Families who buy indoor radio-controlled toys want one that does more than hover. This is a three-mode toy: it flies as a quadcopter, and it skims over smooth floors and calm water as a hovercraft. It must look like a motorcycle with a shiny rider on it, and show its front by a light in a dim room. The users are children and teenagers, who will hit walls, land hard, tip water over it and switch the motors off in mid-pool. They have no tools at hand when they change modes or batteries.

It must steer on floor and water, turn on the spot and back away from a wall. It carries no payload. The 2.4 GHz handset and the charging lead are separate products.

This is a cheap toy, so cost matters a great deal. The maker is a toy firm with its own assembly lines and the trade's usual suppliers of plastic, foam, rubber, wire, sheet and turned parts, electronics, batteries, finishing and packaging.

| Need | Target or limit |
|---|---|
| Volume | 100,000 a year |
| Retail carton, outside | 210 × 200 × 120 mm |
| Mass, complete | 95 g |
| Supply | 3.7 V rechargeable, 18 W in hover |
| Flight on one charge | 9 minutes |
| Radio reach | 50 m |
| On water, motors stopped | floats upright, motors and electronics above still water |
| Fall onto a hard floor | 1 m, nothing broken |
| Change of mode or battery | no tools, under a minute |
| Toy safety | EN 71-1 and EN 62115 |

---

**What air, floor and water each ask**

Flight sets the mass, water sets the buoyancy, and the hovercraft needs air blown both down and backward. My mass budget is 95 g for what flies, 4 g of it finger guards, and 12 g for a hull, 107 g in all. That is over the limit from the start, so the hull should not have to fly.

The load cases are:
- hover at 95 g, or 0.23 N a rotor
- full throttle
- driving with 107 g on an air cushion
- floating with the motors stopped
- a 1 m fall, which is 0.095 × 9.81 × 1 = 0.9 J in the flying part

**Four rotors for three jobs**

An 8.5 × 20 mm coreless motor gives 1.6 mN m at 33,000 rpm, or 5.5 W. On a 53 mm propeller (22 cm²) at a figure of merit of 0.5, thrust is (2.76 × √(2 × 1.2 × 0.0022))^⅔ = 0.34 N, about 35 g. Four lift 140 g.

| Choice | Option | Result |
|---|---|---|
| Layout | Hull fixed to the quadcopter | 140/107 = 1.3 times its weight, nearer 1.1 on a low cell; loses |
| | Lift-out quadcopter, two extra drive fans | About 11 g more, and the hull needs power; loses |
| | **Lift-out quadcopter, rear pair swings upright** | 140/95 = 1.5; no extra motors |
| Swing axis | 30 mm from the rear rotors | Thrust turns it with 2 × 0.34 × 30 = 20 mN m; loses |
| | **Across the rear rotors' own axes** | Thrust has no lever |
| Swing drive | Small servo | About 3 g, more leads and cost; loses |
| | **By hand** | The user is already handling the craft |
| Hull | 0.5 mm plastic shell | About 60,000 mm² × 0.5 mm × 1.04 g/cm³ = 31 g, and it can flood; loses |
| | **Solid bead foam** | 0.47 L × 20 g/L = 9 g, and it cannot flood; 30 g/L would add 5 g |

Rotors stand 74 mm apart lengthwise and 72 mm across. The 60 mm rings leave 12 mm between left and right, and the slim tail and nose fit there.

**Grids against fingers**

Open ducts would let a child's finger into the blades from above and below. So two thin rings join the spokes under each propeller, and a grid stands on each duct's lip, some 4 mm above the blades. The widest gap is 7.3 mm, too narrow for a finger of 8.6 mm.

The grids draw in toward the top, so that the rear ducts still swing clear of the body. Their outermost ring has a radius of 26 mm: at 27 mm, with the ducts leaning as in the hull, it would hang about 1 mm into the battery's way when that is lifted in from below at the factory. Grids and rings weigh 4 × 0.87 = 3.5 g.

**A hinge that clicks**

Both rear ducts are one moulding on an 8 mm axle, trapped between half seats in frame and canopy. A cam on the axle pushes back a sprung acetal plunger and passes over centre at 45°. The spring (0.97 N/mm, 11.4 mm free) is 7.7 mm long at either stop: 3.6 N on a 5.5 mm lever holds about 20 mN m. The two motors hang 10 mm from the axis and pull with only 1 mN m.

The plunger's flanks slope 10°. They keep some lever near the centre, where a flat face would leave none. Friction may still let the ducts rest within about 10° of the centre. That stays open: steeper flanks or a slicker axle must cure it before release.

In the hull the rings lean on a step at 78° from level. That costs 2% of forward thrust (cos 12° = 0.98).

**Blowing under the hull, and floating on it**

The front rings drop into two wells with 0.3 mm of clearance a side and feed an air cushion 2.5 mm deep. Its area is about 130 cm², so 1.05 N needs about 80 Pa. The front rotors reach 0.34 N / 22 cm² = 155 Pa at full throttle, which leaves something for leakage and the guards' drag.

The rear motors run both ways, so their difference steers, opposite thrust is meant to spin the craft and reverse to back it up. None of this is shown yet, nor that the cushion lifts: its leakage, and the reverse thrust with the air blown forward at the hull, have to be measured on floor and water.

Afloat, I estimate a draught of 8 mm. The stern deck is 17.5 mm above the sole and the lowest motor can 18.5 mm. A slot drains the bowl under each rear duct.

**Letting go of the hull**

Foam cannot hold a snap, so an ABS saddle is glued into it. Its two hooks click through windows in the canopy's wings. Pinching one in by 1.3 mm takes about 5 N.

The battery slides into a tray under the body from behind. A tongue in the tray's floor frees with about 6 N at its tip.

**Current from one cell**

Hover needs 4 × 1.55 W of ideal power. At a figure of merit of 0.5 and an assumed motor efficiency of 65%, against 60% at full throttle, that is 19 W, or 5.1 A, before the guards' drag. A 700 mAh, 25 C pouch cell can give 17.5 A. The controller holds each motor to 3.5 A, 14 A in all, which the 20 A battery contacts and 15 A supply plug carry.

**Dry board, wet motors**

One star-shaped board fills the room between the ducts. Motor leads run in grooves under the inboard spokes. The rear pairs pass along the axle and loop in the tail, which gives slack for the swing. Silicone closes the entries and weep holes drain the body. The seam between frame and canopy has no gasket, so a board kept dry under tipped-over water isn't shown; if the seam leaks in a pouring test, it needs one. Three sizes of plug keep motor, supply and lamp leads apart. The aerial is a 30 mm wire, near a quarter wave.

**Pieces and how they are made**

At 100,000 a year every plastic shape earns a mould, so I spend effort on avoiding slides.

| Pieces | Material | Process and what it asks |
|---|---|---|
| Hull, 2 fins | Foam (EPP) | Steam moulded; parted at the widest line, generous draft |
| Frame, tilt carrier | ABS | Injection moulded along the duct axes; walls about 1 mm |
| Canopy, cockpit, handlebar | ABS | Injection moulded; cored from below |
| Dock saddle | ABS | Injection moulded, pulled fore and aft to free the barbs |
| Battery tray, 2 battery shells, button | ABS | Injection moulded |
| Rider, 2 halves | ABS | Injection moulded, then metallised with glue faces masked |
| 4 propellers, two hands | PP | Injection moulded; trailing edge 0.3 mm, so that it fills |
| 4 rotor guards | ABS | Injection moulded along the duct axis, without slides |
| Nose lens | PC | Injection moulded, clear |
| Tilt plunger | Acetal | Injection moulded; slides dry |
| Tilt spring | Stainless 304 | Coiled |
| Flight board | FR4, 0.8 mm | Etched, populated, varnished |

Motors, cell, connectors, switch, lamps, seals and the eight 1.7 × 6 screws are bought.

**Putting it together, and back in**

1. Glue fins and saddle into the hull.
2. Snap the motors into their cups from below, press on the propellers and glue a guard over each.
3. Fit lamps, battery plug and board to the frame.
4. Lay in plunger, spring and carrier, then plug in and seal the leads.
5. Dress the canopy and close it with two screws from below. It carries no leads.
6. Lift the battery in from below and push it onto its contacts, screw on the tray and glue on the rider.

For service, the canopy's screws are reached through the tray once the battery is out.

**Check against the brief**

| Target | Verdict |
|---|---|
| 100,000 a year | The processes suit it; cycle times have to be worked out. Cost not costed: moulds, bought parts and assembly must be priced before release |
| Carton | Met: about 184 × 182 × 90 mm |
| 95 g | Missed: about 107 g estimated. Flight is spared, since the hull stays behind. The flying part, guards included, must go from 95 g to 82 g: 82 + 12 = 94 g. Losing 13 g takes thinner walls in frame and tilt carrier too, not only in canopy, cockpit and rider; whether such walls fill and outlast the 1 m fall has to be tested |
| 3.7 V, 18 W in hover | 3.7 V met. 18 W missed: about 19 W before the guards' drag, and that needs a motor efficiency of 65%, to be tested |
| 9 minutes | Missed: 0.7 × 3.7 / 19 = 0.136 h, 8.2 minutes to empty and about 7.6 usable. At 82 g, hover takes 19 × (82/95)^1.5 = 15.2 W, which gives 7.6 × 19 / 15.2 = 9.5 minutes before the guards' drag. That may eat up the 0.5, so the flight must be timed with guards on |
| 50 m reach | To be tested |
| Front shown by a light | To be tested in a dim room: the head lamp points straight up under the sloping nose lens, and must be tipped forward if too little light gets ahead |
| Floating | To be tested; about 9 mm of freeboard at the stern |
| 1 m fall | Missed: the tray lands with the feet, right under the cell. The feet's length has to be worked out, and then the whole craft dropped and flown into a wall, guards included |
| No tools, under a minute | No tools: met. Time to be tested |
| EN 71-1, EN 62115 | To be tested, and with it whether the guards keep a pushing finger off the blades; their gaps of 7.3 mm are narrower than the finger's 8.6 mm |

Weak spots I accept, but for the wet motors and the last:
- The battery comes out only with the craft undocked and its ducts level.
- The motors are unsealed and must be dried after use on water. Whether they outlive repeated wetting is open; if they don't, a better protected motor has to be bought.
- The guards are glued, so a propeller can be changed only by breaking its guard off.
- The blades turn level with the ring's lip, 2.4 mm from it, so I count on no extra thrust from the ducts.
- The tray's underside is only 0.1 mm above the landing feet and will share hard landings. The lithium cell lies right above it, so the feet must be longer, by an amount to be found in the 1 m fall, and the hull's bowls deeper.

**Thrust to measure, and a cell that takes the knocks**

What the guards cost in thrust has to be measured. A tenth would leave 0.9 × 140/95 = 1.3 times the weight, as little as I turned down for the fixed hull.

Longer feet, deeper bowls and thinner walls are not in the model below yet. The feet hold up its release; so does the weight, unless the buyer will take a heavier toy and a shorter flight.

design.py (build123d, millimetres) builds the pieces and their assembly, and ends with product, the parts list, where each made piece names the folder of its shop programs. Its other words: bodies: what moves as one, the first standing still; joins: how the copies of a body hold; joints: a tree, each at 0 in the pose drawn; after: joints that move first; holds_by: the pair that keeps a setting, or hand, or load; stops: copies that meet at the end of a range; followers: pushed along until they touch; springs: their two ends; cables: drawn only; order: each copy with the way it comes from, and how far; show: about six seconds of the product at work; comes_out: pulls right out; in_place: wound, tied or threaded where it sits; limbs: a latch, tab or flap that bends as part of its piece; yearly: how many are made in a year; spec: the ratings, loads, sizes and flows of such a product; drives: what moves each axis; balances: it walks, flies, swims or balances. Part 1 of 3:

FILE: design.py
import functools
import math

from build123d import *


# Axes. x points forward, y to the left; a name ending in _Y is a half width. Heights count from the foot of the hull's side.
KEEL_DEPTH = 4  # the hull's bottom is tucked in under that foot, and stands on the floor
ROTOR_X, ROTOR_Y = 37, 36
PIVOT_Z = 34.5  # tilt axis, and the seam between frame and canopy at the tail
TILT_DOCKED, TILT_UPRIGHT = 78, 90  # rear ducts, from level
FRONT_BLADE, REAR_BLADE = 34, 20
WALL, DRAFT, RIB_DRAFT, CUP_DRAFT, FOAM_DRAFT = 1, 1, 0.6, 0.55, 3

# Ducts, spokes and motor cups, at their height when level. Profiles are (radius, z).
LIP_R, LIP_Z, BRIM_Z = 30, 39, 38.4
THROAT_R, RING_Z = 26.8, 31
RING_OUTSIDE = [(THROAT_R + WALL, RING_Z), (28.45, 35), (LIP_R, BRIM_Z)]
RING_INSIDE = [(28.9, LIP_Z), (27.3, 35.3), (THROAT_R, RING_Z)]
SPOKE_LINE = [(3.8, 26.5), (16, 27.6), (27.4, 32.6)]
SPOKE_ANGLE = 124  # the front right duct's inboard spoke, from +x
SPOKE_W, SPOKE_H, MAIN_SPOKE_W, MAIN_SPOKE_H, MAIN_SPOKE_R = 2.3, 3, 3.8, 3.4, 0.6
SPOKE_FLARE, SPOKE_FLARE_SHARE = 5.4, 0.2  # the inboard spoke widens to the ring over its last fifth
TIE_WEB_ANGLE, TIE_WEB_T = 151.5, 1.3  # a web closes the end of the ledge that ties a front ring to the flank
RING_NOTCH_ANGLE, RING_NOTCH = 82, (2.6, 1)  # in the front rings' lower edges
LEAD_WAY = 1.7  # groove for a motor's two leads
CUP_R, CUP_TOP, CUP_MOUTH_R = 5.55, 35.6, 1.7
CUP_Z = 9.9  # the cups' legs are the feet that it lands on
CUP_PAD_W, CUP_PAD_R, CUP_WINDOW_W, CUP_WINDOW_Z, CUP_SLOT_ANGLE, CUP_SLOT_Z = 3.8, 6.1, 2.2, 32.4, 25, 23.3
MOTOR_D, MOTOR_L, MOTOR_TOP, SHAFT_D, SHAFT_TOP = 8.5, 20, 34.5, 1, 41  # 8520 coreless motor
CAN_PRESS, LAND_PRESS, SHAFT_PRESS = 0.08, 0.2, 0.05  # interference at the top of a can, at its sprung foot, and on a shaft
CUP_BARB, CUP_BARB_W = 0.4, 1.4

# Finger guards: rings between the spokes, as (radius, foot), and a grid on each lip. No gap is wider than 7.3.
GUARD_W, GUARD_H, GUARD_BAR_W = 0.7, 1.2, 0.9
SPOKE_RINGS = [(12.5, 26.2), (19.85, 28.2)]
GUARD_Z, GUARD_TOP, GUARD_CAP_R, GUARD_RINGS = 45, 47.2, 3.5, (11.1, 19.05, 26)  # the last ring clears the battery's lid

# Propellers. Blade rows are (radius, chord, pitch angle, thickness).
HUB_D, HUB_Z, HUB_TOP, BLADE_Z = 4.6, 36.6, 44, 39
BLADE = [(1.2, 3, 24, 1.25), (4, 5.6, 24, 1.15), (7.5, 8.2, 20, 1.1), (11.5, 9.8, 15, 1.05), (16, 10.2, 11.5, 1.05),
         (20, 9.2, 9.5, 1.05), (23.4, 7.4, 8, 1), (25.6, 4.6, 7.5, 0.95), (26.5, 1.8, 7, 0.85)]
CAMBER, THICKEST_AT, TRAILING_EDGE = 0.04, 0.3, 0.3  # two shares of the chord, and the thinnest edge that the mould fills

# Body. Outlines are corners (x, y, radius) of the left half, from tail to nose.
FLANK_R = 30.8  # the flanks follow the ducts
TUB_Y, TUB_Z, TUB_WALL, FLOOR = 22.5, 22.5, 1.1, 1
TAIL_X, TAIL_Y, TAIL_R, NOSE_X = -58, 5.6, 10, 45.5
SEAM_RAMP = (-17, -8)  # between these the seam climbs from the tilt axis to the ducts' lips
CHEEK = [(15, LIP_Z), (30, 45), (40.5, LIP_Z)]  # the frame's side rises into the canopy
CANOPY_WALL, CANOPY_DRAFT, WING_Y, WING_Z = 1.05, 2, 35.5, 24
DECK_Z = 43.3
DECK_SECTION = [(17.6, DECK_Z), (23, 42.2), (23.6, 41), (WING_Y + 1, 33.4)]  # running board and wing, (y, z)
# Cowl rows are (x, half width, height of the widest line, top).
COWL = [(-34, 8.6, 40, 51), (-26, 12.5, 40, 55.6), (-18, 16, 40, 55.5), (-10, 17, 40, 56), (-2, 17, 40, 57), (6, 17, 40, 58), (13, 16.8, 42, 59.2),
        (19, 15, 46, 59.3), (25, 11.4, 47.5, 58.4), (31, 8.4, 45, 55.2), (36.5, 6.9, 42, 49.6), (41.5, 6, 39.5, 43.8), (46.5, 5.2, 37, 39.8)]
TAIL = [(-59, 6.2, 33, 36.6), (-56, 6.4, 35, 41), (-52.5, 6.6, 36.5, 43.1), (-48.5, 6.7, 37.5, 44), (-44.5, 6.8, 38, 44.8), (-41, 6.9, 39.5, 47.4),
        (-37, 7.1, 42, 52.4), (-33, 7.4, 45, 57.8), (-29.8, 7.7, 47, 61.2), (-27, 7.7, 46.5, 61), (-24.3, 7.4, 44, 57)]
COCKPIT = [(-26, 0, 3), (-24.5, 3.6, 2), (-17, 7.6, 4), (-10.5, 14, 3), (-8.5, 19, 0), (8.8, 19, 0), (10.2, 15, 3), (15.3, 7.5, 2)]
CONSOLE = [(15.8, 4.6, 0), (22.6, 5, 0), (25.8, 3, 0)]
CONSOLE_CAP = [(16.6, 3, 0), (20.6, 3.2, 0), (21.6, 2, 0)]
CONSOLE_Z, CONSOLE_TOP, CONSOLE_PEG_X, PEG_D = 56.4, 65.2, 20, 2.4
BAR_X, BAR_Z, BAR_D, BAR_Y = 19.6, 62.2, 3.4, 13.8
LENS = [(29.6, 3.9, 1.6), (40.2, 0, 0.5)]
BEZEL, BEZEL_DEPTH = [(28.5, 5.2, 2.4), (42.4, 0, 0.7)], 0.45  # a hollow round the lens
LENS_SEAT_X, LENS_SEAT_Z, LENS_SLOPE, LENS_PROUD = 30, 53.2, 45, 0.3
HOOK_WINDOW_X, HOOK_WINDOW_Y = 2.2, (23, 26.6)
HOOK_FUNNEL = [(2.1, 41), (2.1, 37.2), (3.5, 35), (4.4, 35), (5.4, 41)]  # (x, z) of a rib before and behind each window
CHEEK_PLAY = 0.05

# Cockpit
ENGINE_Y, ENGINE_Z, ENGINE_TOP = 16.6, 41, 54.2
SEAT_Z, SEAT_Y, SEAT_FOOT_Y = 56.5, 4.6, 8.8
TANK = [(-5, 7.4, 2), (8, 7.8, 2), (17, 6, 0)]
TANK_TOP = [(1, 3, 1), (8, 3.8, 1), (17, 3.2, 0)]
TANK_FOOT_Z, TANK_Z = 50, 60.2
CYLINDER_X = 4.2
CYLINDER_FINS = [(12, 49.6), (14.2, 49.6), (14.4, 48.2), (15.6, 48.2), (15.8, 46.7), (16.9, 46.7), (17.4, DECK_Z), (16, DECK_Z)]  # (y, z)
COCKPIT_SCREW_X, RIDER_PEG_X, RIDER_PEG_D = (-19, 7), -12.5, 3

# Rider. His limbs lie in a slanted plane each side; limb rows are (x, z, half width, half thickness).
LIMB_Y, LIMB_Z, LIMB_SPLAY_X, LIMB_SPLAY_Z = 10.3, 62, 0.13, -0.6
TORSO = [(-19, 61.5, 4.5), (-12.5, 69, 9), (1.5, 76.8, 5), (7, 72, 3), (3.5, 66.5, 4), (-5, 63, 4), (-8, SEAT_Z, 3), (-15.5, SEAT_Z, 3.5)]
THIGH = [(-16.4, 62, 1.2, 0.9), (-14.6, 62, 3.3, 2.1), (-10, 61.8, 4.1, 2.4), (-5, 61.3, 3.6, 2.2), (-0.5, 60.6, 3, 2.1), (2.2, 60, 2.2, 1.7), (3.4, 59.7, 0.8, 0.6)]
SHIN = [(1.6, 61, 1, 0.8), (0, 59.4, 2.5, 2), (-3.6, 56, 2.9, 2.2), (-7, 52.8, 2.4, 2), (-8.6, 51.3, 2.6, 2.1), (-11.4, 48.9, 2.2, 1.8), (-12.8, 47.7, 0.9, 0.7)]
BOOT = [(-12.8, 50.4, 0.9, 0.7), (-11.8, 49.2, 2.1, 1.9), (-9.8, 47.2, 2.2, 2.1), (-7.8, 45.4, 1.7, 2), (-6.6, 44.5, 0.8, 0.9)]
ARM = [(0.2, 74.4, 1.2, 1), (1, 72.4, 3, 2.5), (2.8, 68.8, 2.8, 2.3), (5.6, 65.4, 2.4, 2.1), (9.3, 63.7, 2.3, 2.1), (12.4, 63.5, 2, 1.9), (14.2, 63.7, 2.3, 2.2),
       (16, 64.1, 1.7, 1.7), (18.4, 64.6, 2.2, 2.2), (21, 64.5, 2.3, 2.3), (22.8, 63.8, 1.8, 1.9), (23.7, 63.3, 0.8, 0.9)]
NECK, NECK_D = [(2.5, 72.5), (7.5, 77)], 5.4
HELMET_X, HELMET_Z, HELMET_L, HELMET_R, HELMET_PITCH = 10, 78.8, 7.8, 6.1, 28
VISOR = [(-1.5, -1, 0.5), (9, -1.6, 0.5), (9, 4.2, 0.5), (2.5, 3, 1)]
CHIN = [(-1, -3, 0.5), (2, -7, 0.5), (9, -7, 0.5), (9, -2.8, 0.5)]
EAR_AT, EAR_D, CREST_Y = (-2.6, -2.4), 3.6, 1.2
RIDER_WALL, DOWELS, DOWEL_D = 1.15, [(-12, 62.5), (0.5, 70.5)], 1.6

# Tilt hinge
AXLE_D, AXLE_PLAY, SHOULDER_Y, AXLE_GROOVE = 8, 0.3, 6, 1.2
AXLE_CORE = (1.4, 10, 4.6)  # a slot from above keeps the axle from sinking
BED_X, STOP_Z, GUIDE_X = -42.8, 28.4, -48  # where the plunger's bed begins, the top of the upright stop, and the side guides
RING_PAD_AT, RING_PAD_D = 7, 45.4  # a crescent that thickens each rear ring toward the axle
CAM_THROW, CAM_R, CAM_ANGLE, CAM_Y, LUG_R, LUG_T = 6.6, 0.8, 36, 1.6, 7.5, 5.4
PLUNGER_T, PLUNGER_H, PLUNGER_RIDGE, PLUNGER_NOSE, PLUNGER_GUIDE, PLUNGER_BAR, GUIDE_PLAY = 1.8, 10.6, 10, 2.2, 8.5, 1.2, 0.15
SPRING_D, SPRING_WIRE, SPRING_COILS, SPRING_FREE, SPRING_SEAT_X, SPRING_NUB = 4.4, 0.45, 6, 11.4, -51.6, (0.6, 3)
PLUNGER_SPARE = 0.6  # travel past either stop before the window catches the spring; it takes up the play of axle and guides

# Screws
SCREW_D, SCREW_L, PILOT_D, CLEAR_D, HEAD_ROOM_D, BOSS_D, PILLAR_D = 1.7, 6, 1.35, 1.9, 3.8, 3.8, 5.9
PILOT_DEPTH, SPIGOT = 5.7, 0.8
BULKHEAD_X = -25
BODY_SCREWS = [(BULKHEAD_X, PIVOT_Z), (25.5, 46.5)]  # x, top of the frame's pillar
BOARD_SCREW_X, TRAY_SCREW_Y = 17.6, 18.5

# Board, lamps and button
BOARD_Z, BOARD_T, BOARD_X, BOARD_Y, BOARD_FLANK_R, BOARD_HOLE_D = 29.2, 0.8, 21, 20.7, 32.5, 2
BOARD_TOP = BOARD_Z + BOARD_T
WASHER_D, WASHER_T = 4, 0.5  # as squeezed, from 0.6
# Connectors are (depth, width, height of the socket, pitch, mated height); the three kinds don't fit each other.
CONNECTORS = {"lamp": (3.2, 4.2, 4.2, 1.25, 5.4), "motor": (3.1, 6.2, 5, 2, 7), "supply": (3.4, 6.8, 4.8, 2.6, 6.8)}
SOCKETS = {"front right": ("motor", 11.6, -10.2), "front left": ("motor", 11.6, 10.2), "rear right": ("motor", -11.6, -10.2), "rear left": ("motor", -11.6, 10.2),
           "head lamp": ("lamp", 6.4, 0), "right lamp": ("lamp", 6, -14), "left lamp": ("lamp", 6, 13.6), "supply": ("supply", 11.6, 0)}
SOCKET_FLOOR = 1.2
AERIAL_PAD, BAROMETER_AT, CAP = (-6.4, -18.6), (-4.4, 17.6), (4.6, 4.6, 2.6)
BUTTON_AT, BUTTON_D, BUTTON_TOP, BUTTON_FLANGE_D, BUTTON_FLANGE_Z, BUTTON_TRAVEL, BUTTON_PLAY = (6, 18.3), 3, 48.8, 5.6, 39, 0.25, 0.3
BUTTON_CORD, GLAND_D, GLAND_DEPTH, SLEEVE_D = 1, 4.45, 1.35, 7.5  # for an O-ring 3 x 1, soft enough to flex with the stroke
SWITCH, SWITCH_H = (3, 2.5, 1.2), 1.6
HEAD_LAMP_X, HEAD_LAMP_Z, LAMP_D, LAMP_WEB_T = 32.6, 44.4, 3, 1.2
SIDE_LAMP_ANGLE, SIDE_LAMP_Z, SIDE_LAMP, SIDE_LAMP_R = 141, 33.6, 2.6, 27.4
SEAL_W, SEAL_Y, SEAL_Z, ENTRY_W, ENTRY_Z = 2.4, 4.7, 31, 3.7, 33.4
WEEP_D, WEEPS = 2, [(-33, 0), (-6.5, -18.5), (-6.5, 18.5)]  # drain the tail and the board's room

# Battery, tray and dock saddle
CELL = (43, 25, 8)  # 802540 pouch, with its protection board folded on the tab end
CELL_X, PARTITION_X = -18.9, 25.1
PACK = [(-20.2, 13.9, 1.5), (25.4, 13.9, 2), (33.2, 6.5, 2)]
PACK_Z, PACK_SEAM_Z, PACK_TOP, PACK_WALL = 11.5, 18, 22.3, 1.05  # the contacts lie off centre, so that the module can't go in upside down
PACK_LEAD_IN, PACK_EDGE_R = (2.6, 1.5), 0.3
TRAY = [(-18.2, 15.2, 0), (25.9, 15.2, 2), (36, 5.6, 0), (38.6, 5.6, 1.3)]
TRAY_Z, TRAY_FLOOR, EAR_T, EAR_W = 10, 1.4, 1.2, 6
DRAIN = [(6.5, 11.3, 2), (23, 11.3, 2), (29, 5.6, 1)]
TRAY_GAP, KERB_Z = (-20, -5.5), 14  # the sides are cut down to kerbs behind the ears
LATCH_Y, LATCH_SLOT, LATCH_ROOT_X, LATCH_TIP_X, LATCH_BARB, LATCH_LIP, LATCH_FLEX = 10, 1.1, -4, -25, 1.2, 0.5, 5
PACK_DOWEL, PACK_DOWEL_D, GRIP = (27.6, 8.9), 1.3, (2.2, 10, 1.2)
CONTACT_Y, CONTACT, CONTACT_L = 2, (0.6, 2.2), 4
OUTLET, OUTLET_NECK, OUTLET_FOOT = (4.2, 8.6), (3.6, 7, 2.4), (2, 5, 1.2)  # the bay's plug, and its tenons in frame and tray
INLET, INLET_NOSE = (4.9, 9, 5), (7, 3.8)  # the module's socket, and its nose through the case
GASKET, GASKET_SQUEEZE = (1.5, 7.4, 5.6), 0.5
SADDLE_X, SADDLE_T, HOOK_X, HOOK_TIP_X, HOOK_Z, HOOK_TOP = 5, 3, 1.8, 1.2, 39.55, 42.8
HOOK_INNER_Y, HOOK_Y, HOOK_ROOT_Y, HOOK_TAPER_Z, HOOK_BARB = 24.6, 26.4, 27.3, 24, 1.5
HOOK_FLEX, DOCK_LIFT, PACK_PULL = 3.4, 55, 58

# Hull
BELT_Z, BELT_RISE = 7.4, 2.3  # the widest line rises toward the bow by this angle
CREASE_Z, CREASE_RISE = 20.3, 1
BELT = [(-63, 28, 60), (-45.5, 84, 6), (71, 75.5, 32), (114, 18, 3)]
CHINE = [(-60.6, 27, 57), (-43.4, 80.2, 6), (65.6, 70.8, 31), (106.4, 16, 3)]
SOLE = [(-58.6, 26, 55), (-41.4, 74.6, 5), (61, 65, 28), (94, 14, 3)]  # the flat that it slides on
CREASE = [(-61.5, 27.5, 59), (-43.5, 82.5, 5), (62.5, 74, 32), (110.5, 16, 3)]
DECK = [(25, [(-53, 25, 52), (-37, 75, 5), (60, 68, 28), (102, 15, 3)]),
        (28.3, [(-42, 23, 42), (-29, 64, 5), (56, 58.5, 24), (90, 13, 3)]),
        (30.5, [(-28, 20, 30), (-19, 49, 5), (50, 45, 18), (76, 10, 3)])]
CHINE_Z, BILGE_R, CREASE_R = 0.6, 3, 2.5
NOSE_BELT = [(45, 45, 0), (119.5, 20.5, 10), (122, 0, 60)]
NOSE_KEEL = [(48, 36, 0), (107, 16, 8), (109, 0, 60)]
NOSE_CROWN = [(46, 36.5, 0), (115, 9.5, 4), (116, 0, 60)]
NOSE_KEEL_Z, NOSE_CROWN_Z = 3, 45
NOSE_RIDGE = [(40, 43), (58, 43), (78, 38), (100, 29), (116, 21), (126, 14)]
NOSE_EDGE_R, NOSE_BLEND_R = 3.5, 2
POD_BELT = [(-31, 36.5, 0), (-37, 76, 8), (-33, 89.5, 4), (-10, 89.5, 4), (15.5, 55, 12), (10.6, 36.5, 0)]
POD_ARCH = [(34, 41), (46, 41), (56, 39), (66, 34.5), (76, 28.5), (85, 21), (94, 9)]
POD_DRAFT, POD_EDGE_R, POD_CHINE = 4, 2.5, 2.2
COLLAR_R, COLLAR_Z, COLLAR_EDGE_R = 34.3, 37, 3
COLLAR_FOOT = [(38.6, 21), (36.3, 25.6), (35, 31)]  # (radius, z)
GILL_ANGLES, GILL_W, GILL_R = (-92, -87, -82), 0.9, 33.6
WELL_PLAY = 0.3
WELL = [(27.5, -KEEL_DEPTH - 1), (27.2, -1), (THROAT_R + WALL + WELL_PLAY, RING_Z), (LIP_R + WELL_PLAY, LIP_Z - 1.5), (LIP_R + 1, 48)]  # (radius, z)
BAY_R, STERN_Z = 31, 13.5  # room round each rear duct
CHANNEL_R, CHANNEL_AT, CHANNEL_RISE = 26, (-35, 8.3), 15  # exhaust channel behind each rear duct; it climbs clear of the water
BOWL_DRAIN_X, BOWL_DRAIN = -31, (5, 12)  # a slot through the lowest part of each bowl
CUSHION = [(-51, 22, 40), (-35, 66, 5), (57, 58, 22), (70, 20, 20)]  # room for the air cushion inside the sole
CUSHION_DEPTH, DRAIN_WALL = 2.5, 6  # a pad round each drain keeps the cushion from blowing up it
POCKET = [(-26.2, 11, 2), (-18.6, 15.7, 2), (26, 15.7, 3), (39, 5.8, 1.5)]  # takes the tray
COAMING = [(0, 21.4, 0), (28, 21.4, 12), (50, 4.6, 0)]  # a wall 5 thick between the pocket and each well
RECESS = [(-30, 38, 0), (20, 38, 0), (45, 13, 2), (46.3, 0, 20)]  # takes the body
SADDLE_Z, POCKET_Z, RECESS_Z = TRAY_Z - SADDLE_T, TRAY_Z - 0.4, 22

# Fins
FIN = [(-14, 0, 0), (-14, 4.5, 3), (-23.5, 15, 5), (-42.5, 16.5, 5), (-41, 4, 4), (-35, 0, 0)]  # (x, height, radius)
FIN_T, FIN_EDGE_R, FIN_Y, FIN_Z, FIN_LEAN = 5, 1.6, 84, 20.5, 18
TENON_X, TENON_T, TENON_DEPTH = (-28, -18), 3.4, 6
LEDGE = [(-45, 76.5, 0), (-22, 77.5, 3), (-13.4, 83, 1), (-13.4, 95, 0), (-45, 95, 0)]

# Ways of the leads, for the right side. About a duct's axis they are (radius, z), and round its cup (radius, angle, z, lean of the pair).
LEAD_D, LEAD_PITCH, LAMP_LEAD_D, SUPPLY_LEAD_D = 0.8, 0.85, 0.4, 1.4
CUP_LEAD = [(0, -60, 14.5, 0), (0.05, -60, 13.4, 0), (0.7, -60, 12.1, 0), (2.4, -60, 11.4, 0), (4.1, -60, 12.1, 0), (4.8, -60, 13.8, 0), (4.8, -60, 16.6, 0),
            (5.9, -57, 19.6, 15), (6.4, -38, 22, 50), (7.3, -14, 23.6, 45), (9.4, 0, 24.6, 0)]
SPOKE_LEAD = [(12, 25.8), (16, 26.9), (22, 29)]
ENTRY_LEAD = [(27, 31.6), (29.6, 32.3), (32, 32.4), (34.2, 33.8)]
AXLE_LEAD = [(26.6, 31), (29.2, 31.2), (31.4, 31.2), (32.7, 30.5)]
FRONT_LEAD = [(17.3, -7.6, 36.6), (16.1, -8.9, 38.9)]
TAIL_LEAD = [(-43, -2.8, 31.8), (-42.9, -2.8, 29), (-40.6, -2.8, 26.8), (-36, -2.9, 26.2), (-32.2, -3.2, 28), (-29.4, -4.1, 31.4), (-26.8, -SEAL_Y, 32.7), (-23.5, -SEAL_Y, 32.8),
             (-20, -6.2, 35.2), (-17, -8.8, 38.6)]
LAMP_ENTRY_LEAD = [(28.6, 4.6, 29.9), (28.9, 1.6, 30), (30.2, 0.1, 31.1), (32.4, 0, 31.4), (34.6, 1.2, 32.2)]
LAMP_LEAD = [(15.4, -9.8, 34.4), (14.6, -12, 37), (11.8, -13.8, 38.4)]
HEAD_LAMP_LEAD = [(HEAD_LAMP_X, -1.25, HEAD_LAMP_Z - 4), (HEAD_LAMP_X, -1.3, HEAD_LAMP_Z - 4.6), (30.6, -2.9, 38.6), (25.5, -5.2, 39.6), (20, -5.6, 40.2), (13, -5, 39)]
SUPPLY_LEAD = [(35.3, -CONTACT_Y, TUB_Z + OUTLET_NECK[2]), (35.1, -CONTACT_Y, 26.6), (33.2, -2.4, 29.8), (29.6, -3.7, 32.2), (25.5, -4.5, 35), (21.6, -3.6, 38.8), (18.6, -2.2, 40.5)]
AERIAL = [(*AERIAL_PAD, BOARD_TOP), (*AERIAL_PAD, BOARD_TOP + 1.2), (-6.2, -17.6, 36.5), (-5.5, -12, 40), (-4.5, 5, 40.2)]


def slope(angle):
    return math.tan(math.radians(angle))


def both_sides(half):
    """A whole outline from the corners of its left half."""
    return half + [(x, -y, r) for x, y, r in reversed(half) if y]


def outline(corners, plane=Plane.XY):
    """A polygon through corners (x, y, radius), drawn on a plane."""
    if sum(a[0] * b[1] - b[0] * a[1] for a, b in zip(corners, corners[1:] + corners[:1])) < 0:
        corners = corners[::-1]
    edges, ends = [], []
    for k, (x, y, r) in enumerate(corners):
        corner = Vector(x, y)
        back, ahead = ((Vector(*corners[(k + step) % len(corners)][:2]) - corner).normalized() for step in (-1, 1))
        half = math.radians(back.get_angle(ahead)) / 2
        ends.append([corner + way * (r / math.tan(half)) for way in (back, ahead)])
        crown = corner + (back + ahead).normalized() * (r / math.sin(half) - r) if r else None
        edges.append([Edge.make_three_point_arc(ends[k][0], crown, ends[k][1])] if r else [])
    for k in range(len(corners)):
        edges[k].append(Edge.make_line(ends[k][1], ends[(k + 1) % len(corners)][0]))
    return plane * Face(Wire([edge for group in edges for edge in group]))


def polygon(points, plane=Plane.XY):
    return outline([(x, y, 0) for x, y in points], plane)


def level(z, rise=0):
    """A plane at height z that rises toward the bow."""
    return Plane.XY.rotated((0, -rise, 0)).offset(z)


def under_curve(points, plane):
    """The area between a spline and the plane's x axis."""
    with BuildSketch(plane) as sketch:
        with BuildLine():
            Spline(*points)
            Polyline(points[-1], (points[-1][0], 0), (points[0][0], 0), points[0])
        make_face()
    return sketch.sketch


def turned(points, centre=(0, 0)):
    """A solid of revolution about an upright axis, from points (r, z)."""
    return Pos(*centre) * Solid.revolve(polygon(points, Plane.XZ), 360, Axis.Z)


def pair(shape):
    """A shape and its mirror image on the other side."""
    return [shape, shape.mirror(Plane.XZ)]


def drafted(face, z0, z1, angle=RIB_DRAFT):
    """A face of the XY plane, pulled from z0 to z1 and narrowing toward z1."""
    solid = Solid.extrude_taper(face, (0, 0, abs(z1 - z0)), angle)
    return Pos(0, 0, z0) * (solid if z1 > z0 else solid.mirror(Plane.XY))


def rib(x0, x1, y0, y1, z0, z1, angle=RIB_DRAFT):
    return drafted(polygon([(x0, y0), (x1, y0), (x1, y1), (x0, y1)]), z0, z1, angle)


def post(x, y, d, z0, z1, angle=RIB_DRAFT):
    """A round boss or core pin, d across at z1 and wider toward z0."""
    return turned([(0, z0), (d / 2 + abs(z1 - z0) * slope(angle), z0), (d / 2, z1), (0, z1)], (x, y))


def pilot(x, y, z0, z1):
    """A tapping screw's hole from its mouth at z0, with a lead-in."""
    way, taper = math.copysign(1, z1 - z0), abs(z1 - z0) / 2 * slope(RIB_DRAFT)
    return turned([(0, z0), (CLEAR_D / 2, z0), (PILOT_D / 2 + taper, z0 + 0.3 * way), (PILOT_D / 2 - taper, z1), (0, z1)], (x, y))


def inset(face, amount):
    return Face(face.outer_wire().offset_2d(-amount, kind=Kind.INTERSECTION)) if amount else face


def across(points, reach=45):
    """A side view (x, z), pulled through the whole width."""
    return Pos(0, -reach) * Solid.extrude(polygon(points, Plane.XZ), (0, 2 * reach, 0))


def about_front_duct(side, angle):
    """On a front duct's axis, turned by angle on the right side and the other way on the left."""
    return Location((ROTOR_X, side * ROTOR_Y, 0), (0, 0, -side * angle))


BELT_PLANE = level(BELT_Z, BELT_RISE)
CREASE_PLANE = level(CREASE_Z, CREASE_RISE)
FIN_PLACES = [Location((0, side * FIN_Y, FIN_Z), (-side * FIN_LEAN, 0, 0)) for side in (-1, 1)]
FRONT_DUCT = about_front_duct(-1, SPOKE_ANGLE)
REAR_DUCTS = [Location((0, side * ROTOR_Y, -PIVOT_Z), (0, 0, -90 * side)) for side in (-1, 1)]  # in the carrier
CARRIER_PLACE = Location((-ROTOR_X, 0, PIVOT_Z), (0, TILT_DOCKED, 0))
ROTOR_PLACES = [*(Pos(ROTOR_X, side * ROTOR_Y) for side in (-1, 1)), *(CARRIER_PLACE * Pos(0, side * ROTOR_Y, -PIVOT_Z) for side in (-1, 1))]
SIDE_LAMP_PLACE = about_front_duct(-1, SIDE_LAMP_ANGLE) * Pos(SIDE_LAMP_R, 0, SIDE_LAMP_Z)
HELMET_PLACE = Location((HELMET_X, 0, HELMET_Z), (0, HELMET_PITCH, 0))
CAM_CREST = TILT_UPRIGHT / 2  # the tilt at which the cam's nose points at the plunger
PLUNGER_BACK = -ROTOR_X - CAM_THROW - CAM_R  # where the plunger's ridge stands at the crest; then as docked, and at either stop
PLUNGER_X, PLUNGER_HOME = (-ROTOR_X - (CAM_THROW * math.cos(math.radians(tilt - CAM_CREST + PLUNGER_RIDGE)) + CAM_R) / math.cos(math.radians(PLUNGER_RIDGE))
                           for tilt in (TILT_DOCKED, TILT_UPRIGHT))
SPRING_FITTED = PLUNGER_X - PLUNGER_NOSE - SPRING_SEAT_X
SPRING_WINDOW = PLUNGER_HOME - PLUNGER_NOSE - SPRING_SEAT_X + PLUNGER_SPARE
OUTLET_X = PACK[-1][0] + OUTLET[0] / 2
INLET_X = PACK[-1][0] - INLET[0] / 2
SLEEVE_Z = BUTTON_FLANGE_Z + 1 + BUTTON_PLAY
STANDING = Pos(0, 0, KEEL_DEPTH)
MOTOR_Z = MOTOR_TOP - MOTOR_L
AXLE_GROOVE_Z = PIVOT_Z - AXLE_D / 2 + AXLE_GROOVE


def hull_float():
    """The raft, of solid foam: sole, bilge, side wall and domed deck."""
    with BuildPart() as raft:
        loft([outline(both_sides(SOLE), level(-KEEL_DEPTH)), outline(both_sides(CHINE), level(CHINE_Z)), outline(both_sides(BELT), BELT_PLANE),
              outline(both_sides(CREASE), CREASE_PLANE)], ruled=True)
        fillet(raft.faces().sort_by(Axis.Z)[0].edges(), BILGE_R)
        loft([outline(both_sides(CREASE), CREASE_PLANE), *(outline(both_sides(half), level(z)) for z, half in DECK)])
        fillet(raft.edges().filter_by(lambda edge: abs(CREASE_PLANE.to_local_coords(edge @ 0.5).Z) < 0.01), CREASE_R)
    return raft.part


def hull_nose():
    """The ridge that runs from between the wells down to the bow."""
    with BuildPart() as nose:
        loft([outline(both_sides(NOSE_KEEL), level(NOSE_KEEL_Z)), outline(both_sides(NOSE_BELT), BELT_PLANE),
              outline(both_sides(NOSE_CROWN), level(NOSE_CROWN_Z))], ruled=True)
        extrude(under_curve(NOSE_RIDGE, Plane.XZ), 60, both=True, mode=Mode.INTERSECT)
        ridge = nose.faces().sort_by(Axis.Z)[-1]
        fillet(ridge.edges().sort_by(Axis.X)[1:], NOSE_EDGE_R)
    return nose.part


def duct_bay():
    """Room for the left rear duct."""
    return turned([(0, STERN_Z), (BAY_R - 0.9, STERN_Z), (BAY_R + 0.9, 48), (0, 48)], (-ROTOR_X, ROTOR_Y))


def hull_pod():
    """The left side pod, which arches from the body down to the water."""
    belt = outline(POD_BELT, BELT_PLANE)
    with BuildPart() as pod:
        extrude(belt, 38, taper=POD_DRAFT)
        extrude(under_curve(POD_ARCH, Plane.YZ), 60, both=True, mode=Mode.INTERSECT)
        add(duct_bay(), mode=Mode.SUBTRACT)
        fillet(pod.faces().filter_by(GeomType.EXTRUSION).sort_by(SortBy.AREA)[-1].edges(), POD_EDGE_R)
        add(BELT_PLANE * drafted(outline(POD_BELT), 0, -POD_CHINE, 50))
    return pod.part


def hull_collar():
    """The raised rim of the right well; its foot flares into the deck."""
    with BuildPart() as collar:
        with BuildSketch(Plane.YZ):
            with BuildLine():
                ThreePointArc(*COLLAR_FOOT)
                Polyline(COLLAR_FOOT[-1], (COLLAR_R, COLLAR_Z), (0, COLLAR_Z), (0, COLLAR_FOOT[0][1]), COLLAR_FOOT[0])
            make_face()
            fillet(vertices().sort_by_distance((COLLAR_R, COLLAR_Z))[0], COLLAR_EDGE_R)
        revolve(axis=Axis.Z)
    return Pos(ROTOR_X, -ROTOR_Y) * collar.part


def duct_bowl():
    """The hollow under the left rear ring, which leans on its rear face; the exhaust channel, and a groove where the motor cup swings."""
    pivot = (-ROTOR_X, ROTOR_Y, PIVOT_Z)
    with BuildPart() as bowl:
        with Locations(pivot):
            Sphere(BAY_R, rotation=(90, 0, 0))
        split(bisect_by=Plane(CARRIER_PLACE).offset(RING_Z - PIVOT_Z))
        with Locations(Location((CHANNEL_AT[0], ROTOR_Y, CHANNEL_AT[1]), (0, CHANNEL_RISE, 0)) * Pos(-18, 0, CHANNEL_R)):
            Cylinder(CHANNEL_R, 46, rotation=(0, -90, 0))
        with Locations(pivot):
            Sphere(math.hypot(PIVOT_Z - CUP_Z, CUP_R) + 0.8, rotation=(90, 0, 0))
        split(bisect_by=level(STERN_Z + 0.5), keep=Keep.BOTTOM)
    return bowl.part


def drain_plan(wall=0):
    with BuildSketch() as slot:
        with Locations((BOWL_DRAIN_X, ROTOR_Y)):
            SlotOverall(BOWL_DRAIN[1] + 2 * wall, BOWL_DRAIN[0] + 2 * wall, rotation=90)
    return slot.face()


def bowl_drain():
    """Water that comes over the stern falls through here to the waterline, well under the blades."""
    return drafted(drain_plan(), RING_Z - THROAT_R + 2, -KEEL_DEPTH - 1, FOAM_DRAFT)


def cushion():
    roof = CUSHION_DEPTH - KEEL_DEPTH
    return drafted(outline(both_sides(CUSHION)), -KEEL_DEPTH, roof, 20).cut(*pair(drafted(drain_plan(DRAIN_WALL), roof, -KEEL_DEPTH, 20)))


def fin_seat():
    """The ledge that the left fin stands on, and the slot for its tenon."""
    place, half = FIN_PLACES[1], TENON_T / 2 + 0.03
    outer_top, outer_foot, inner_foot = ((place * Pos(0, y, z)).position for y, z in ((half, 1), (half, -TENON_DEPTH - 0.3), (-half, -TENON_DEPTH - 0.3)))
    slot = polygon([(p.Y, p.Z) for p in (outer_top, outer_foot, inner_foot, inner_foot + Vector(0, -0.5, 9))], Plane.YZ.offset(TENON_X[0] - 2))
    with BuildPart() as seat:
        add(drafted(inset(outline(LEDGE), -1), FIN_Z + 12, FIN_Z - 6, 6))
        split(bisect_by=Plane(place))
        add(Solid.extrude(slot, (14, 0, 0)) & rib(TENON_X[0] - 0.8, TENON_X[1] + 0.8, 70, 95, FIN_Z + 4, FIN_Z - 9, FOAM_DRAFT))
    return seat.part


def well():
    """The left lift fan's shaft; low down it narrows round the wall of the battery's pocket."""
    shaft = turned([(0, WELL[0][1]), *WELL, (0, WELL[-1][1])], (ROTOR_X, ROTOR_Y))
    return shaft - drafted(inset(outline(both_sides(COAMING)), -0.8), -KEEL_DEPTH - 2, RECESS_Z, FOAM_DRAFT / 2)


def stern_plan():
    return outline(both_sides([(-75, ROTOR_Y + BAY_R + 8, 0), (-ROTOR_X + 3, ROTOR_Y + BAY_R, 0), (-15, 10, 0)]))


def battery_pocket():
    """Takes the tray, and the saddle in a slot across it."""
    pocket = drafted(inset(outline(both_sides(POCKET)), -0.4), RECESS_Z + 1, POCKET_Z, FOAM_DRAFT / 2)
    return [pocket, rib(-SADDLE_X - 0.5, SADDLE_X + 0.5, -HOOK_ROOT_Y - 0.5, HOOK_ROOT_Y + 0.5, RECESS_Z + 1, SADDLE_Z, FOAM_DRAFT / 2)]


def make_hull():
    gills = [Location((ROTOR_X, -ROTOR_Y, 0), (0, 0, angle)) * rib(GILL_R - 1.2, GILL_R + 5, -GILL_W / 2 - 0.2, GILL_W / 2 + 0.2, COLLAR_Z + 1, COLLAR_Z - 8.5, 1.5)
             - turned([(0, 20), (GILL_R + 2, 20), (GILL_R - 0.3, COLLAR_Z - 2), (GILL_R - 2, COLLAR_Z + 2), (0, COLLAR_Z + 2)], (ROTOR_X, -ROTOR_Y)) for angle in GILL_ANGLES]
    with BuildPart() as hull:
        add(hull_float())
        add(hull_nose())
        fillet(hull.edges(Select.NEW).filter_by(lambda edge: edge.center().Z > (BELT_Z + CREASE_Z) / 2), NOSE_BLEND_R)
        add([*pair(hull_pod()), *pair(hull_collar())])
        add([*pair(well()), *pair(duct_bay()), *pair(fin_seat()), *(cut for gill in gills for cut in pair(gill))], mode=Mode.SUBTRACT)
        add(drafted(stern_plan(), 48, STERN_Z, FOAM_DRAFT), mode=Mode.SUBTRACT)
        add(pair(duct_bowl()), mode=Mode.SUBTRACT)
        add(drafted(inset(outline(both_sides(RECESS)), -1.2), 46, RECESS_Z, FOAM_DRAFT), mode=Mode.SUBTRACT)
        add([*battery_pocket(), *pair(bowl_drain()), cushion()], mode=Mode.SUBTRACT)
    return hull.part


def make_fin():
    with BuildPart() as fin:
        for side in (-1, 1):
            add(Plane.XZ * drafted(outline(FIN), 0, side * FIN_T / 2, FOAM_DRAFT))
        fillet(fin.edges().filter_by(lambda edge: abs(edge.center().Y) > FIN_T / 2 - 0.01 and edge.center().Z > 0.5), FIN_EDGE_R)
        for side in (-1, 1):
            add(Plane.XZ * rib(*TENON_X, -TENON_DEPTH, 1, 0, side * TENON_T / 2, FOAM_DRAFT))
    return fin.part


def ring_bore(grow=0):
    """The room inside a duct's ring, reaching grow into its wall."""
    with BuildPart() as bore:
        with BuildSketch(Plane.XZ):
            with BuildLine():
                points = [(r + grow, z) for r, z in RING_INSIDE]
                ThreePointArc(*points)
                Polyline(points[-1], (points[-1][0], CUP_Z), (0, CUP_Z), (0, LIP_Z), points[0])
            make_face()
        revolve(axis=Axis.Z)
    return bore.part


def lead_way(roof=ENTRY_Z):
    """The groove under the inboard spoke, on through the ring and no higher than roof."""
    with BuildPart() as groove:
        with BuildSketch(Plane.XZ):
            with BuildLine():
                ThreePointArc(*SPOKE_LINE)
                Polyline(SPOKE_LINE[-1], (LIP_R, ENTRY_Z), (LIP_R, CUP_SLOT_Z + 1), (SPOKE_LINE[0][0], CUP_SLOT_Z + 1), SPOKE_LINE[0])
            make_face()
            with Locations((CUP_R + 0.1, 0)):
                Rectangle(LIP_R, roof, align=(Align.MIN, Align.MIN), mode=Mode.INTERSECT)
        extrude(amount=LEAD_WAY / 2, both=True)
    return groove.part


def cup_windows():
    """Three windows in the cup's shoulder; under each, the way down to a barb."""
    top, barb_z = CUP_TOP + 0.1, MOTOR_Z - 0.1
    taper = (top - barb_z) * slope(RIB_DRAFT)
    window = rib(CUP_MOUTH_R + 0.9, 6, -CUP_WINDOW_W / 2, CUP_WINDOW_W / 2, top, CUP_WINDOW_Z)
    way = rib(CUP_MOUTH_R + 0.95, (MOTOR_D - LAND_PRESS) / 2 + taper, -CUP_BARB_W / 2 - taper - 0.05, CUP_BARB_W / 2 + taper + 0.05, top, barb_z)
    return [Rot(0, 0, 120 * k) * (window + way) for k in range(3)]


def finger_ring(r, z):
    """One ring of a finger guard, widest half way up, where its mould parts."""
    half, middle, top = GUARD_W / 2, z + GUARD_H / 2, z + GUARD_H
    return turned([(r - half + 0.05, z), (r - half, middle), (r - half + 0.05, top), (r + half - 0.05, top), (r + half, middle), (r + half - 0.05, z)])


@functools.cache
def duct(roof=ENTRY_Z):
    """A ring with three spokes and a motor cup; the inboard spoke points along +x, and its groove ends at the height roof."""
    waist, bore = SPOKE_LINE[0][1], (MOTOR_D - CAN_PRESS) / 2
    with BuildPart() as part:
        with BuildLine(Plane.XZ) as path:
            ThreePointArc(*SPOKE_LINE)
        start = Plane(path.line @ 0, x_dir=(0, 1, 0), z_dir=path.line % 0)
        with BuildSketch(start):
            Ellipse(SPOKE_W / 2, SPOKE_H / 2)
        thin = sweep(path=path.line, mode=Mode.PRIVATE)
        add([Rot(0, 0, angle) * thin for angle in (120, 240)])
        with BuildSketch(start):
            RectangleRounded(MAIN_SPOKE_W, MAIN_SPOKE_H, MAIN_SPOKE_R)
        sweep(path=path.line)
        for along, width in ((1 - SPOKE_FLARE_SHARE, MAIN_SPOKE_W - 0.2), (1, SPOKE_FLARE)):
            with BuildSketch(Plane(path.line @ along, x_dir=(0, 1, 0), z_dir=path.line % along)):
                RectangleRounded(width, MAIN_SPOKE_H - 0.2, MAIN_SPOKE_R)
        loft()
        add(ring_bore(WALL / 2), mode=Mode.INTERSECT)
        with BuildSketch(Plane.XZ):
            with BuildLine():
                ThreePointArc(*RING_OUTSIDE)
                Polyline(RING_OUTSIDE[-1], (LIP_R - 0.2, LIP_Z), RING_INSIDE[0])
                ThreePointArc(*RING_INSIDE)
                Line(RING_INSIDE[-1], RING_OUTSIDE[0])
            make_face()
        revolve(axis=Axis.Z)
        add(turned([(0, CUP_Z), (CUP_R - (waist - CUP_Z) * slope(CUP_DRAFT), CUP_Z), (CUP_R, waist), (CUP_R - 0.12, MOTOR_TOP), (CUP_R - 0.9, CUP_TOP), (0, CUP_TOP)]))
        for angle in (60, 180, 300):
            add(Rot(0, 0, angle) * rib(bore, CUP_PAD_R, -CUP_PAD_W / 2, CUP_PAD_W / 2, waist - 0.4, MOTOR_TOP - 1.2, DRAFT))
            add(Rot(0, 0, angle) * rib(CUP_PAD_R - 0.45, 7, -0.7, 0.7, MOTOR_TOP, waist + 1.2, DRAFT), mode=Mode.SUBTRACT)
        add(turned([(0, CUP_Z), (bore + (MOTOR_TOP - CUP_Z) * slope(CUP_DRAFT), CUP_Z), (bore, MOTOR_TOP), (CUP_MOUTH_R, MOTOR_TOP), (CUP_MOUTH_R, CUP_TOP), (0, CUP_TOP)]), mode=Mode.SUBTRACT)
        add([finger_ring(r, z) for r, z in SPOKE_RINGS])
        # Slots part the cup's foot into three sprung legs, each with a land that grips the can and a barb behind it; the leads leave by a slot
        tip, flank = MOTOR_D / 2 - CUP_BARB, CUP_BARB_W / 2 + (RING_Z - MOTOR_Z) * slope(RIB_DRAFT)
        barb = across([(tip, RING_Z), (tip, MOTOR_Z - 0.5), (CUP_R - 0.95, CUP_Z + 2), (CUP_R - 0.7, CUP_Z + 2), (CUP_R - 0.7, RING_Z)]) & rib(0, 6, -flank, flank, RING_Z, CUP_Z)
        add([Rot(0, 0, 120 * k) * barb for k in range(3)])
        slot = polygon([(r, side * r * slope(CUP_SLOT_ANGLE / 2)) for r, side in ((2, -1), (6, -1), (6, 1), (2, 1))])
        add([Rot(0, 0, 60 + 120 * k) * drafted(slot, CUP_Z, CUP_SLOT_Z) for k in range(3)], mode=Mode.SUBTRACT)
        add([*cup_windows(), lead_way(roof)], mode=Mode.SUBTRACT)
    return part.part


@functools.cache
def body_plan(half_width, flank=FLANK_R):
    """The body from above: a star between the four ducts, with tail and nose."""
    with BuildSketch() as plan:
        add(outline(both_sides([(TAIL_X, TAIL_Y, 3.5), (-ROTOR_X - 1, TAIL_Y, 0), (-20, half_width, 0), (20, half_width, 0), (ROTOR_X + 1, 6.4, 0), (NOSE_X, 3.6, 3)])))
        with GridLocations(2 * ROTOR_X, 2 * ROTOR_Y, 2, 2):
            Circle(flank, mode=Mode.SUBTRACT)
    return plan.sketch.face()


@functools.cache
def tub(wall=0, floor=0):
    """The lower body, or with a wall the room in it."""
    top = BODY_SCREWS[1][1] + 1 if wall else LIP_Z
    with BuildPart() as part:
        add(drafted(inset(body_plan(TUB_Y), wall - (top - LIP_Z) * slope(RIB_DRAFT)), top, TUB_Z + floor))
        side = [(TAIL_X + wall - 0.5, 50, 0), (TAIL_X + wall + 0.5, TUB_Z + floor, TAIL_R - wall), (50, TUB_Z + floor, 0), (50, 50, 0)]
        extrude(outline(side, Plane.XZ), TUB_Y + 1, both=True, mode=Mode.INTERSECT)
    return part.part


def cheek(play=0):
    with BuildPart() as arch:
        with BuildSketch(Plane.XZ):
            with BuildLine():
                rear, crown, front = (CHEEK[0][0] - 2 * play, LIP_Z), (CHEEK[1][0], CHEEK[1][1] + play), (CHEEK[2][0] + play, LIP_Z)
                Spline(rear, crown, front, tangents=((1, 0.45), (1, -1.1)))
                Line(front, rear)
            make_face()
        extrude(amount=TUB_Y, both=True)
    return arch.part


def axle_seat():
    return Solid.make_cylinder((AXLE_D + AXLE_PLAY) / 2, 16, Plane((-ROTOR_X, -8, PIVOT_Z), z_dir=(0, 1, 0)))


def lead_entry():
    """The slot in the flank where a front duct's leads go in, wide enough for their plugs; drawn about the duct's axis."""
    return rib(LIP_R - 0.6, FLANK_R + TUB_WALL + 0.8, -ENTRY_W / 2, ENTRY_W / 2, TUB_Z - 1, ENTRY_Z)


def frame_cores():
    """What is hollowed from below: screw wells, pilots, lead entries, and the notches in the rings."""
    cores = [post(x, 0, HEAD_ROOM_D, TUB_Z, z - SPIGOT - EAR_T) for x, z in BODY_SCREWS]
    cores += [post(x, 0, CLEAR_D, z - SPIGOT - EAR_T, z - SPIGOT) for x, z in BODY_SCREWS]
    cores += [pilot(0, side * TRAY_SCREW_Y, TUB_Z, TUB_Z + PILOT_DEPTH - 0.2) for side in (-1, 1)]
    cores += pair(FRONT_DUCT * lead_entry())
    cores += pair(SIDE_LAMP_PLACE * rib(-1.5, SIDE_LAMP - 0.2, -SIDE_LAMP / 2 - 0.1, SIDE_LAMP / 2 + 0.1, -5, SIDE_LAMP / 2))
    cores += pair(about_front_duct(-1, RING_NOTCH_ANGLE) * rib(THROAT_R - 1, THROAT_R + 2, -RING_NOTCH[0] / 2, RING_NOTCH[0] / 2, RING_Z - 0.5, RING_Z + RING_NOTCH[1], 5))
    return cores


def tenon_hole(size, z0, z1):
    """For the neck or the foot of the bay's plug."""
    x, y = size[0] / 2 + 0.06, size[1] / 2 + 0.06
    return rib(OUTLET_X - x, OUTLET_X + x, -y, y, z0, z1)


def floor_holes():
    """The window for the plug's neck, and the weep holes."""
    return [tenon_hole(OUTLET_NECK, TUB_Z + OUTLET_NECK[2] + 0.1, TUB_Z), *(post(*at, WEEP_D, TUB_Z + FLOOR + 0.1, TUB_Z) for at in WEEPS)]

def make_frame():
    floor = TUB_Z + FLOOR
    bed, slot = PIVOT_Z - PLUNGER_H / 2 - GUIDE_PLAY, PLUNGER_T / 2 + GUIDE_PLAY
    web = LAMP_WEB_T / 2 + (HEAD_LAMP_Z - TUB_Z) * slope(RIB_DRAFT)
    with BuildPart() as inside:
        # Pillars for the canopy's screws, bosses for board and tray, and the bulkhead before the hinge
        add([post(x, 0, PILLAR_D, TUB_Z, z) for x, z in BODY_SCREWS])
        add([post(side * BOARD_SCREW_X, 0, BOSS_D, TUB_Z, BOARD_Z - WASHER_T) for side in (-1, 1)])
        add([post(0, side * TRAY_SCREW_Y, BOSS_D - 0.3, TUB_Z, BOARD_Z - 0.2) for side in (-1, 1)])
        add(rib(BULKHEAD_X - 0.6, BULKHEAD_X + 0.6, -10, 10, TUB_Z, PIVOT_Z))
        add([post(x, 0, BOSS_D + 0.2, z, z - SPIGOT) for x, z in BODY_SCREWS], mode=Mode.SUBTRACT)
        add(pair(rib(BULKHEAD_X - 1, BULKHEAD_X + 1, SEAL_Y - SEAL_W / 2, SEAL_Y + SEAL_W / 2, PIVOT_Z, SEAL_Z)), mode=Mode.SUBTRACT)
        # A keel stops the ducts upright and is the plunger's bed; the plunger runs between two guides and the two halves of the spring's seat
        add(rib(BED_X - 1, -ROTOR_X - LUG_T / 2 + 0.05, -1.1, 1.1, TUB_Z, STOP_Z))
        add(rib(SPRING_SEAT_X - 1, BED_X, -0.7, 0.7, TUB_Z, bed))
        add(pair(rib(GUIDE_X - 0.7, GUIDE_X + 0.7, slot - 0.07, 6, TUB_Z, PIVOT_Z - SPRING_D / 2 - 0.3)))
        add(pair(rib(SPRING_SEAT_X - 1.4, SPRING_SEAT_X + 0.12, slot - 0.09, SPRING_D / 2 + 1, TUB_Z, PIVOT_Z + SPRING_D / 2 + 0.3)))
        add([rib(x - 0.6, x + 0.6, -6, 6, TUB_Z, bed - 0.2) for x in (GUIDE_X, SPRING_SEAT_X - 0.64)])
        # A collar round the neck of the bay's plug
        add(rib(OUTLET_X - OUTLET_NECK[0] / 2 - 1.3, OUTLET_X + OUTLET_NECK[0] / 2 + 1.3, -6, 6, TUB_Z, TUB_Z + OUTLET_NECK[2]))
        # The head lamp's legs straddle a web on the front pillar, and its flange stands against a step
        add(rib(BODY_SCREWS[1][0] + BOSS_D / 2 + 0.4, HEAD_LAMP_X + 0.6, -web, web, TUB_Z, HEAD_LAMP_Z))
        add(rib(BODY_SCREWS[1][0] + BOSS_D / 2 + 0.4, HEAD_LAMP_X - 2, -LAMP_WEB_T / 2, LAMP_WEB_T / 2, HEAD_LAMP_Z, HEAD_LAMP_Z + 0.8))
        add(tub(TUB_WALL / 2, FLOOR / 2), mode=Mode.INTERSECT)
    with BuildPart() as frame:
        add(tub())
        add(drafted(body_plan(TUB_Y), LIP_Z, CHEEK[1][1] + 1) & cheek())
        add(across([(TAIL_X - 1, PIVOT_Z), (SEAM_RAMP[0], PIVOT_Z), (SEAM_RAMP[1], LIP_Z), (TAIL_X - 1, LIP_Z + 1)]), mode=Mode.SUBTRACT)
        # A ledge and two webs tie each front ring to the flank
        tie = turned([(LIP_R - 0.8, LIP_Z - 1.8), (FLANK_R + 0.5, LIP_Z - 1.8), (FLANK_R + 0.5, LIP_Z), (LIP_R - 0.8, LIP_Z)], (ROTOR_X, -ROTOR_Y))
        add(pair(tie & rib(0, ROTOR_X + 1, -TUB_Y + 1, 0, LIP_Z + 1, RING_Z, 2)))
        add(pair(FRONT_DUCT * rib(THROAT_R + 0.9, FLANK_R + 0.6, -ENTRY_W / 2 - 1.1, ENTRY_W / 2 + 1.1, LIP_Z - 1.6, RING_Z).cut(ring_bore(WALL / 2), lead_way())))
        end_web = rib(THROAT_R + 0.9, FLANK_R + 0.6, -TIE_WEB_T / 2, TIE_WEB_T / 2, LIP_Z, RING_Z + 0.3) - ring_bore(WALL / 2)
        add(pair(about_front_duct(-1, TIE_WEB_ANGLE) * end_web))
        add(tub(TUB_WALL, FLOOR), mode=Mode.SUBTRACT)
        add([inside.part, *pair(FRONT_DUCT * duct())])
        add([*frame_cores(), axle_seat()], mode=Mode.SUBTRACT)
        add([pilot(side * BOARD_SCREW_X, 0, BOARD_Z - WASHER_T, floor) for side in (-1, 1)], mode=Mode.SUBTRACT)
        add(floor_holes(), mode=Mode.SUBTRACT)
    return frame.part


def axle_grooves():
    return pair(rib(-LEAD_WAY / 2, LEAD_WAY / 2, CAM_Y + 0.4, SHOULDER_Y + 0.5, -AXLE_D / 2 - 1, AXLE_GROOVE_Z - PIVOT_Z))


def axle_core():
    width, length, depth = AXLE_CORE
    with BuildSketch() as slot:
        SlotOverall(length, width, rotation=90)
    return drafted(slot.face(), AXLE_D / 2, AXLE_D / 2 - depth)


def make_tilt_carrier():
    """Both rear ducts on one axle, level; the origin is the middle of the axle."""
    with BuildPart() as carrier:
        Cylinder(AXLE_D / 2, 2 * SHOULDER_Y + 1, rotation=(90, 0, 0))
        add(pair(rib(-AXLE_D / 2 - 0.3, AXLE_D / 2 + 0.3, SHOULDER_Y, ROTOR_Y - THROAT_R, AXLE_D / 2 + 0.1, -AXLE_D / 2 - 0.1)))
        add(pair(post(0, ROTOR_Y - RING_PAD_AT, RING_PAD_D, BRIM_Z - PIVOT_Z - 0.15, RING_Z - PIVOT_Z + 0.2)))
        add(pair(Pos(0, ROTOR_Y, -PIVOT_Z) * ring_bore(WALL * 0.4)), mode=Mode.SUBTRACT)
        with BuildSketch(Plane.XZ):
            # The cam's nose passes the plunger half way, so that the spring presses the lug on either stop
            point = CAM_THROW + CAM_R / math.sin(math.radians(CAM_ANGLE / 2))
            flank = (point - AXLE_D / 4) * slope(CAM_ANGLE / 2)
            add(outline([(-point, 0, CAM_R), (-AXLE_D / 4, -flank, 0), (-AXLE_D / 4, flank, 0)]), rotation=CAM_CREST)
            Rectangle(AXLE_D / 2 + 0.05, AXLE_D / 4, align=(Align.MAX, Align.MAX))
            Rectangle(LUG_R, LUG_T, align=(Align.MIN, Align.CENTER))
        extrude(amount=CAM_Y, both=True)
        add([axle_core(), *axle_grooves(), *(place * lead_way(AXLE_GROOVE_Z) for place in REAR_DUCTS)], mode=Mode.SUBTRACT)
        add([place * duct(AXLE_GROOVE_Z) for place in REAR_DUCTS])
    return carrier.part


def blade_plane(radius, pitch, hand):
    """Across the blade at that radius; the leading edge is the higher one."""
    return Plane((radius, 0, BLADE_Z), x_dir=(0, math.cos(math.radians(pitch)), hand * math.sin(math.radians(pitch))), z_dir=(1, 0, 0))


def camber_line(chord, share, hand):
    """A point of a blade's middle line, that share of the chord behind the leading edge."""
    return Vector(hand * chord * (0.5 - share), 4 * CAMBER * chord * share * (1 - share))


def aerofoil(chord, thickness, hand):
    """Points from the thin trailing edge over the back, round the elliptic nose and back along the face."""
    points = []
    for angle in range(-180, 181, 15):
        share = math.sin(math.radians(angle / 2)) ** 2
        if share < THICKEST_AT:
            full = thickness * math.sqrt(1 - (1 - share / THICKEST_AT) ** 2)
        else:
            full = thickness - (thickness - TRAILING_EDGE) * ((share - THICKEST_AT) / (1 - THICKEST_AT)) ** 3
        points.append(camber_line(chord, share, hand) - Vector(0, math.copysign(full / 2, angle)))
    return points


def propeller(hand):
    """hand is 1 for anticlockwise from above, -1 for clockwise."""
    with BuildPart() as part:
        for radius, chord, pitch, thickness in BLADE:
            with BuildSketch(blade_plane(radius, pitch, hand)):
                with BuildLine():
                    section = Spline(aerofoil(chord, thickness, hand))
                    Line(section @ 1, section @ 0)
                make_face()
        blade = loft()
        add(Rot(0, 0, 180) * blade)
        with BuildSketch(Plane.XZ):
            with BuildLine():
                r, shoulder = HUB_D / 2, HUB_TOP - 2.8
                Polyline((0, HUB_TOP), (0, SHAFT_TOP), ((SHAFT_D - SHAFT_PRESS) / 2, SHAFT_TOP), ((SHAFT_D - SHAFT_PRESS) / 2, HUB_Z + 0.4), (0.8, HUB_Z), (r - 0.05, HUB_Z), (r, BLADE_Z), (r - 0.05, shoulder))
                ThreePointArc((r - 0.05, shoulder), (1.45, HUB_TOP - 0.85), (0, HUB_TOP))
            make_face()
        revolve(axis=Axis.Z)
    return part.part


def make_propeller_a():
    return propeller(1)


def make_propeller_b():
    return propeller(-1)


def make_rotor_guard():
    """A grid on a duct's lip, at its height in a level duct. It stays within the ball that the rear ducts' lips sweep."""
    cap, foot = GUARD_CAP_R, GUARD_Z + 0.2
    side = [(LIP_R - 0.9, LIP_Z + 0.2), (LIP_R - 0.45, LIP_Z + 0.2), (27.2, GUARD_TOP), (2, GUARD_TOP), (2, GUARD_Z), (26.3, GUARD_Z)]
    bar = across(side) & rib(cap - 0.5, LIP_R + 1, -GUARD_BAR_W / 2, GUARD_BAR_W / 2, LIP_Z, GUARD_TOP)
    with BuildPart() as guard:
        add(turned([(LIP_R - 1.05, LIP_Z), (LIP_R - 0.3, LIP_Z), (LIP_R - 0.35, LIP_Z + 0.8), (LIP_R - 1, LIP_Z + 0.8)]))
        add(turned([(0, foot), (cap, foot), (cap - 0.05, GUARD_TOP - 0.2), (cap - 0.85, GUARD_TOP - 0.2), (cap - 0.9, foot + 0.8), (0, foot + 0.8)]))
        add([finger_ring(r, foot) for r in GUARD_RINGS])
        add([Rot(0, 0, 30 + 60 * k) * bar for k in range(6)])  # none points at the battery
    return guard.part


def cowl(rows, wall=0, foot=WING_Z - 1):
    """A smooth body along x whose sections are half ellipses on upright sides; with a wall, the room in it."""
    sections = []
    for k, (x, half, spring, top) in enumerate(rows):
        before, after = rows[max(k - 1, 0)], rows[min(k + 1, len(rows) - 1)]
        half, top = (size - wall * math.hypot(1, (after[i] - before[i]) / (after[0] - before[0])) for size, i in ((half, 1), (top, 3)))
        spring = min(spring, top - 2)
        arch = Edge.make_spline([(x, half * math.cos(math.radians(a)), spring + (top - spring) * math.sin(math.radians(a))) for a in range(0, 181, 15)],
                                tangents=[(0, -0.03, 1), (0, -0.03, -1)])
        base = half + 0.03 * (spring - foot)
        sides = Wire.make_polygon([(x, -half, spring), (x, -base, foot), (x, base, foot), (x, half, spring)], close=False)
        sections.append(Wire([arch, *sides.edges()]))
    return Solid.make_loft(sections)


def deck(wall=0):
    """Running boards and wings."""
    top = [(y, z - wall) if y < TUB_Y else (y - wall * 0.7, z - wall * 0.85) for y, z in DECK_SECTION]
    half = [*top, (top[-1][0], WING_Z - 2)]
    return Pos(-22 + wall) * Solid.extrude(polygon(half + [(-y, z) for y, z in reversed(half)], Plane.YZ), (46 - 2 * wall, 0, 0))


def canopy_walls(wall=0):
    plan = body_plan(WING_Y, FLANK_R - (PIVOT_Z - WING_Z) * slope(CANOPY_DRAFT))
    return drafted(inset(plan, wall), WING_Z, 63, CANOPY_DRAFT)


def lens_seat(drop=0):
    """All that lies above the sloping seat of the lens, or above a plane drop under it."""
    return across([(x, LENS_SEAT_Z - drop - (x - LENS_SEAT_X) * slope(LENS_SLOPE)) for x in (LENS_SEAT_X - 2, LENS_SEAT_X + 11.5)] + [(LENS_SEAT_X + 11.6, 62), (LENS_SEAT_X - 2.3, 62)])
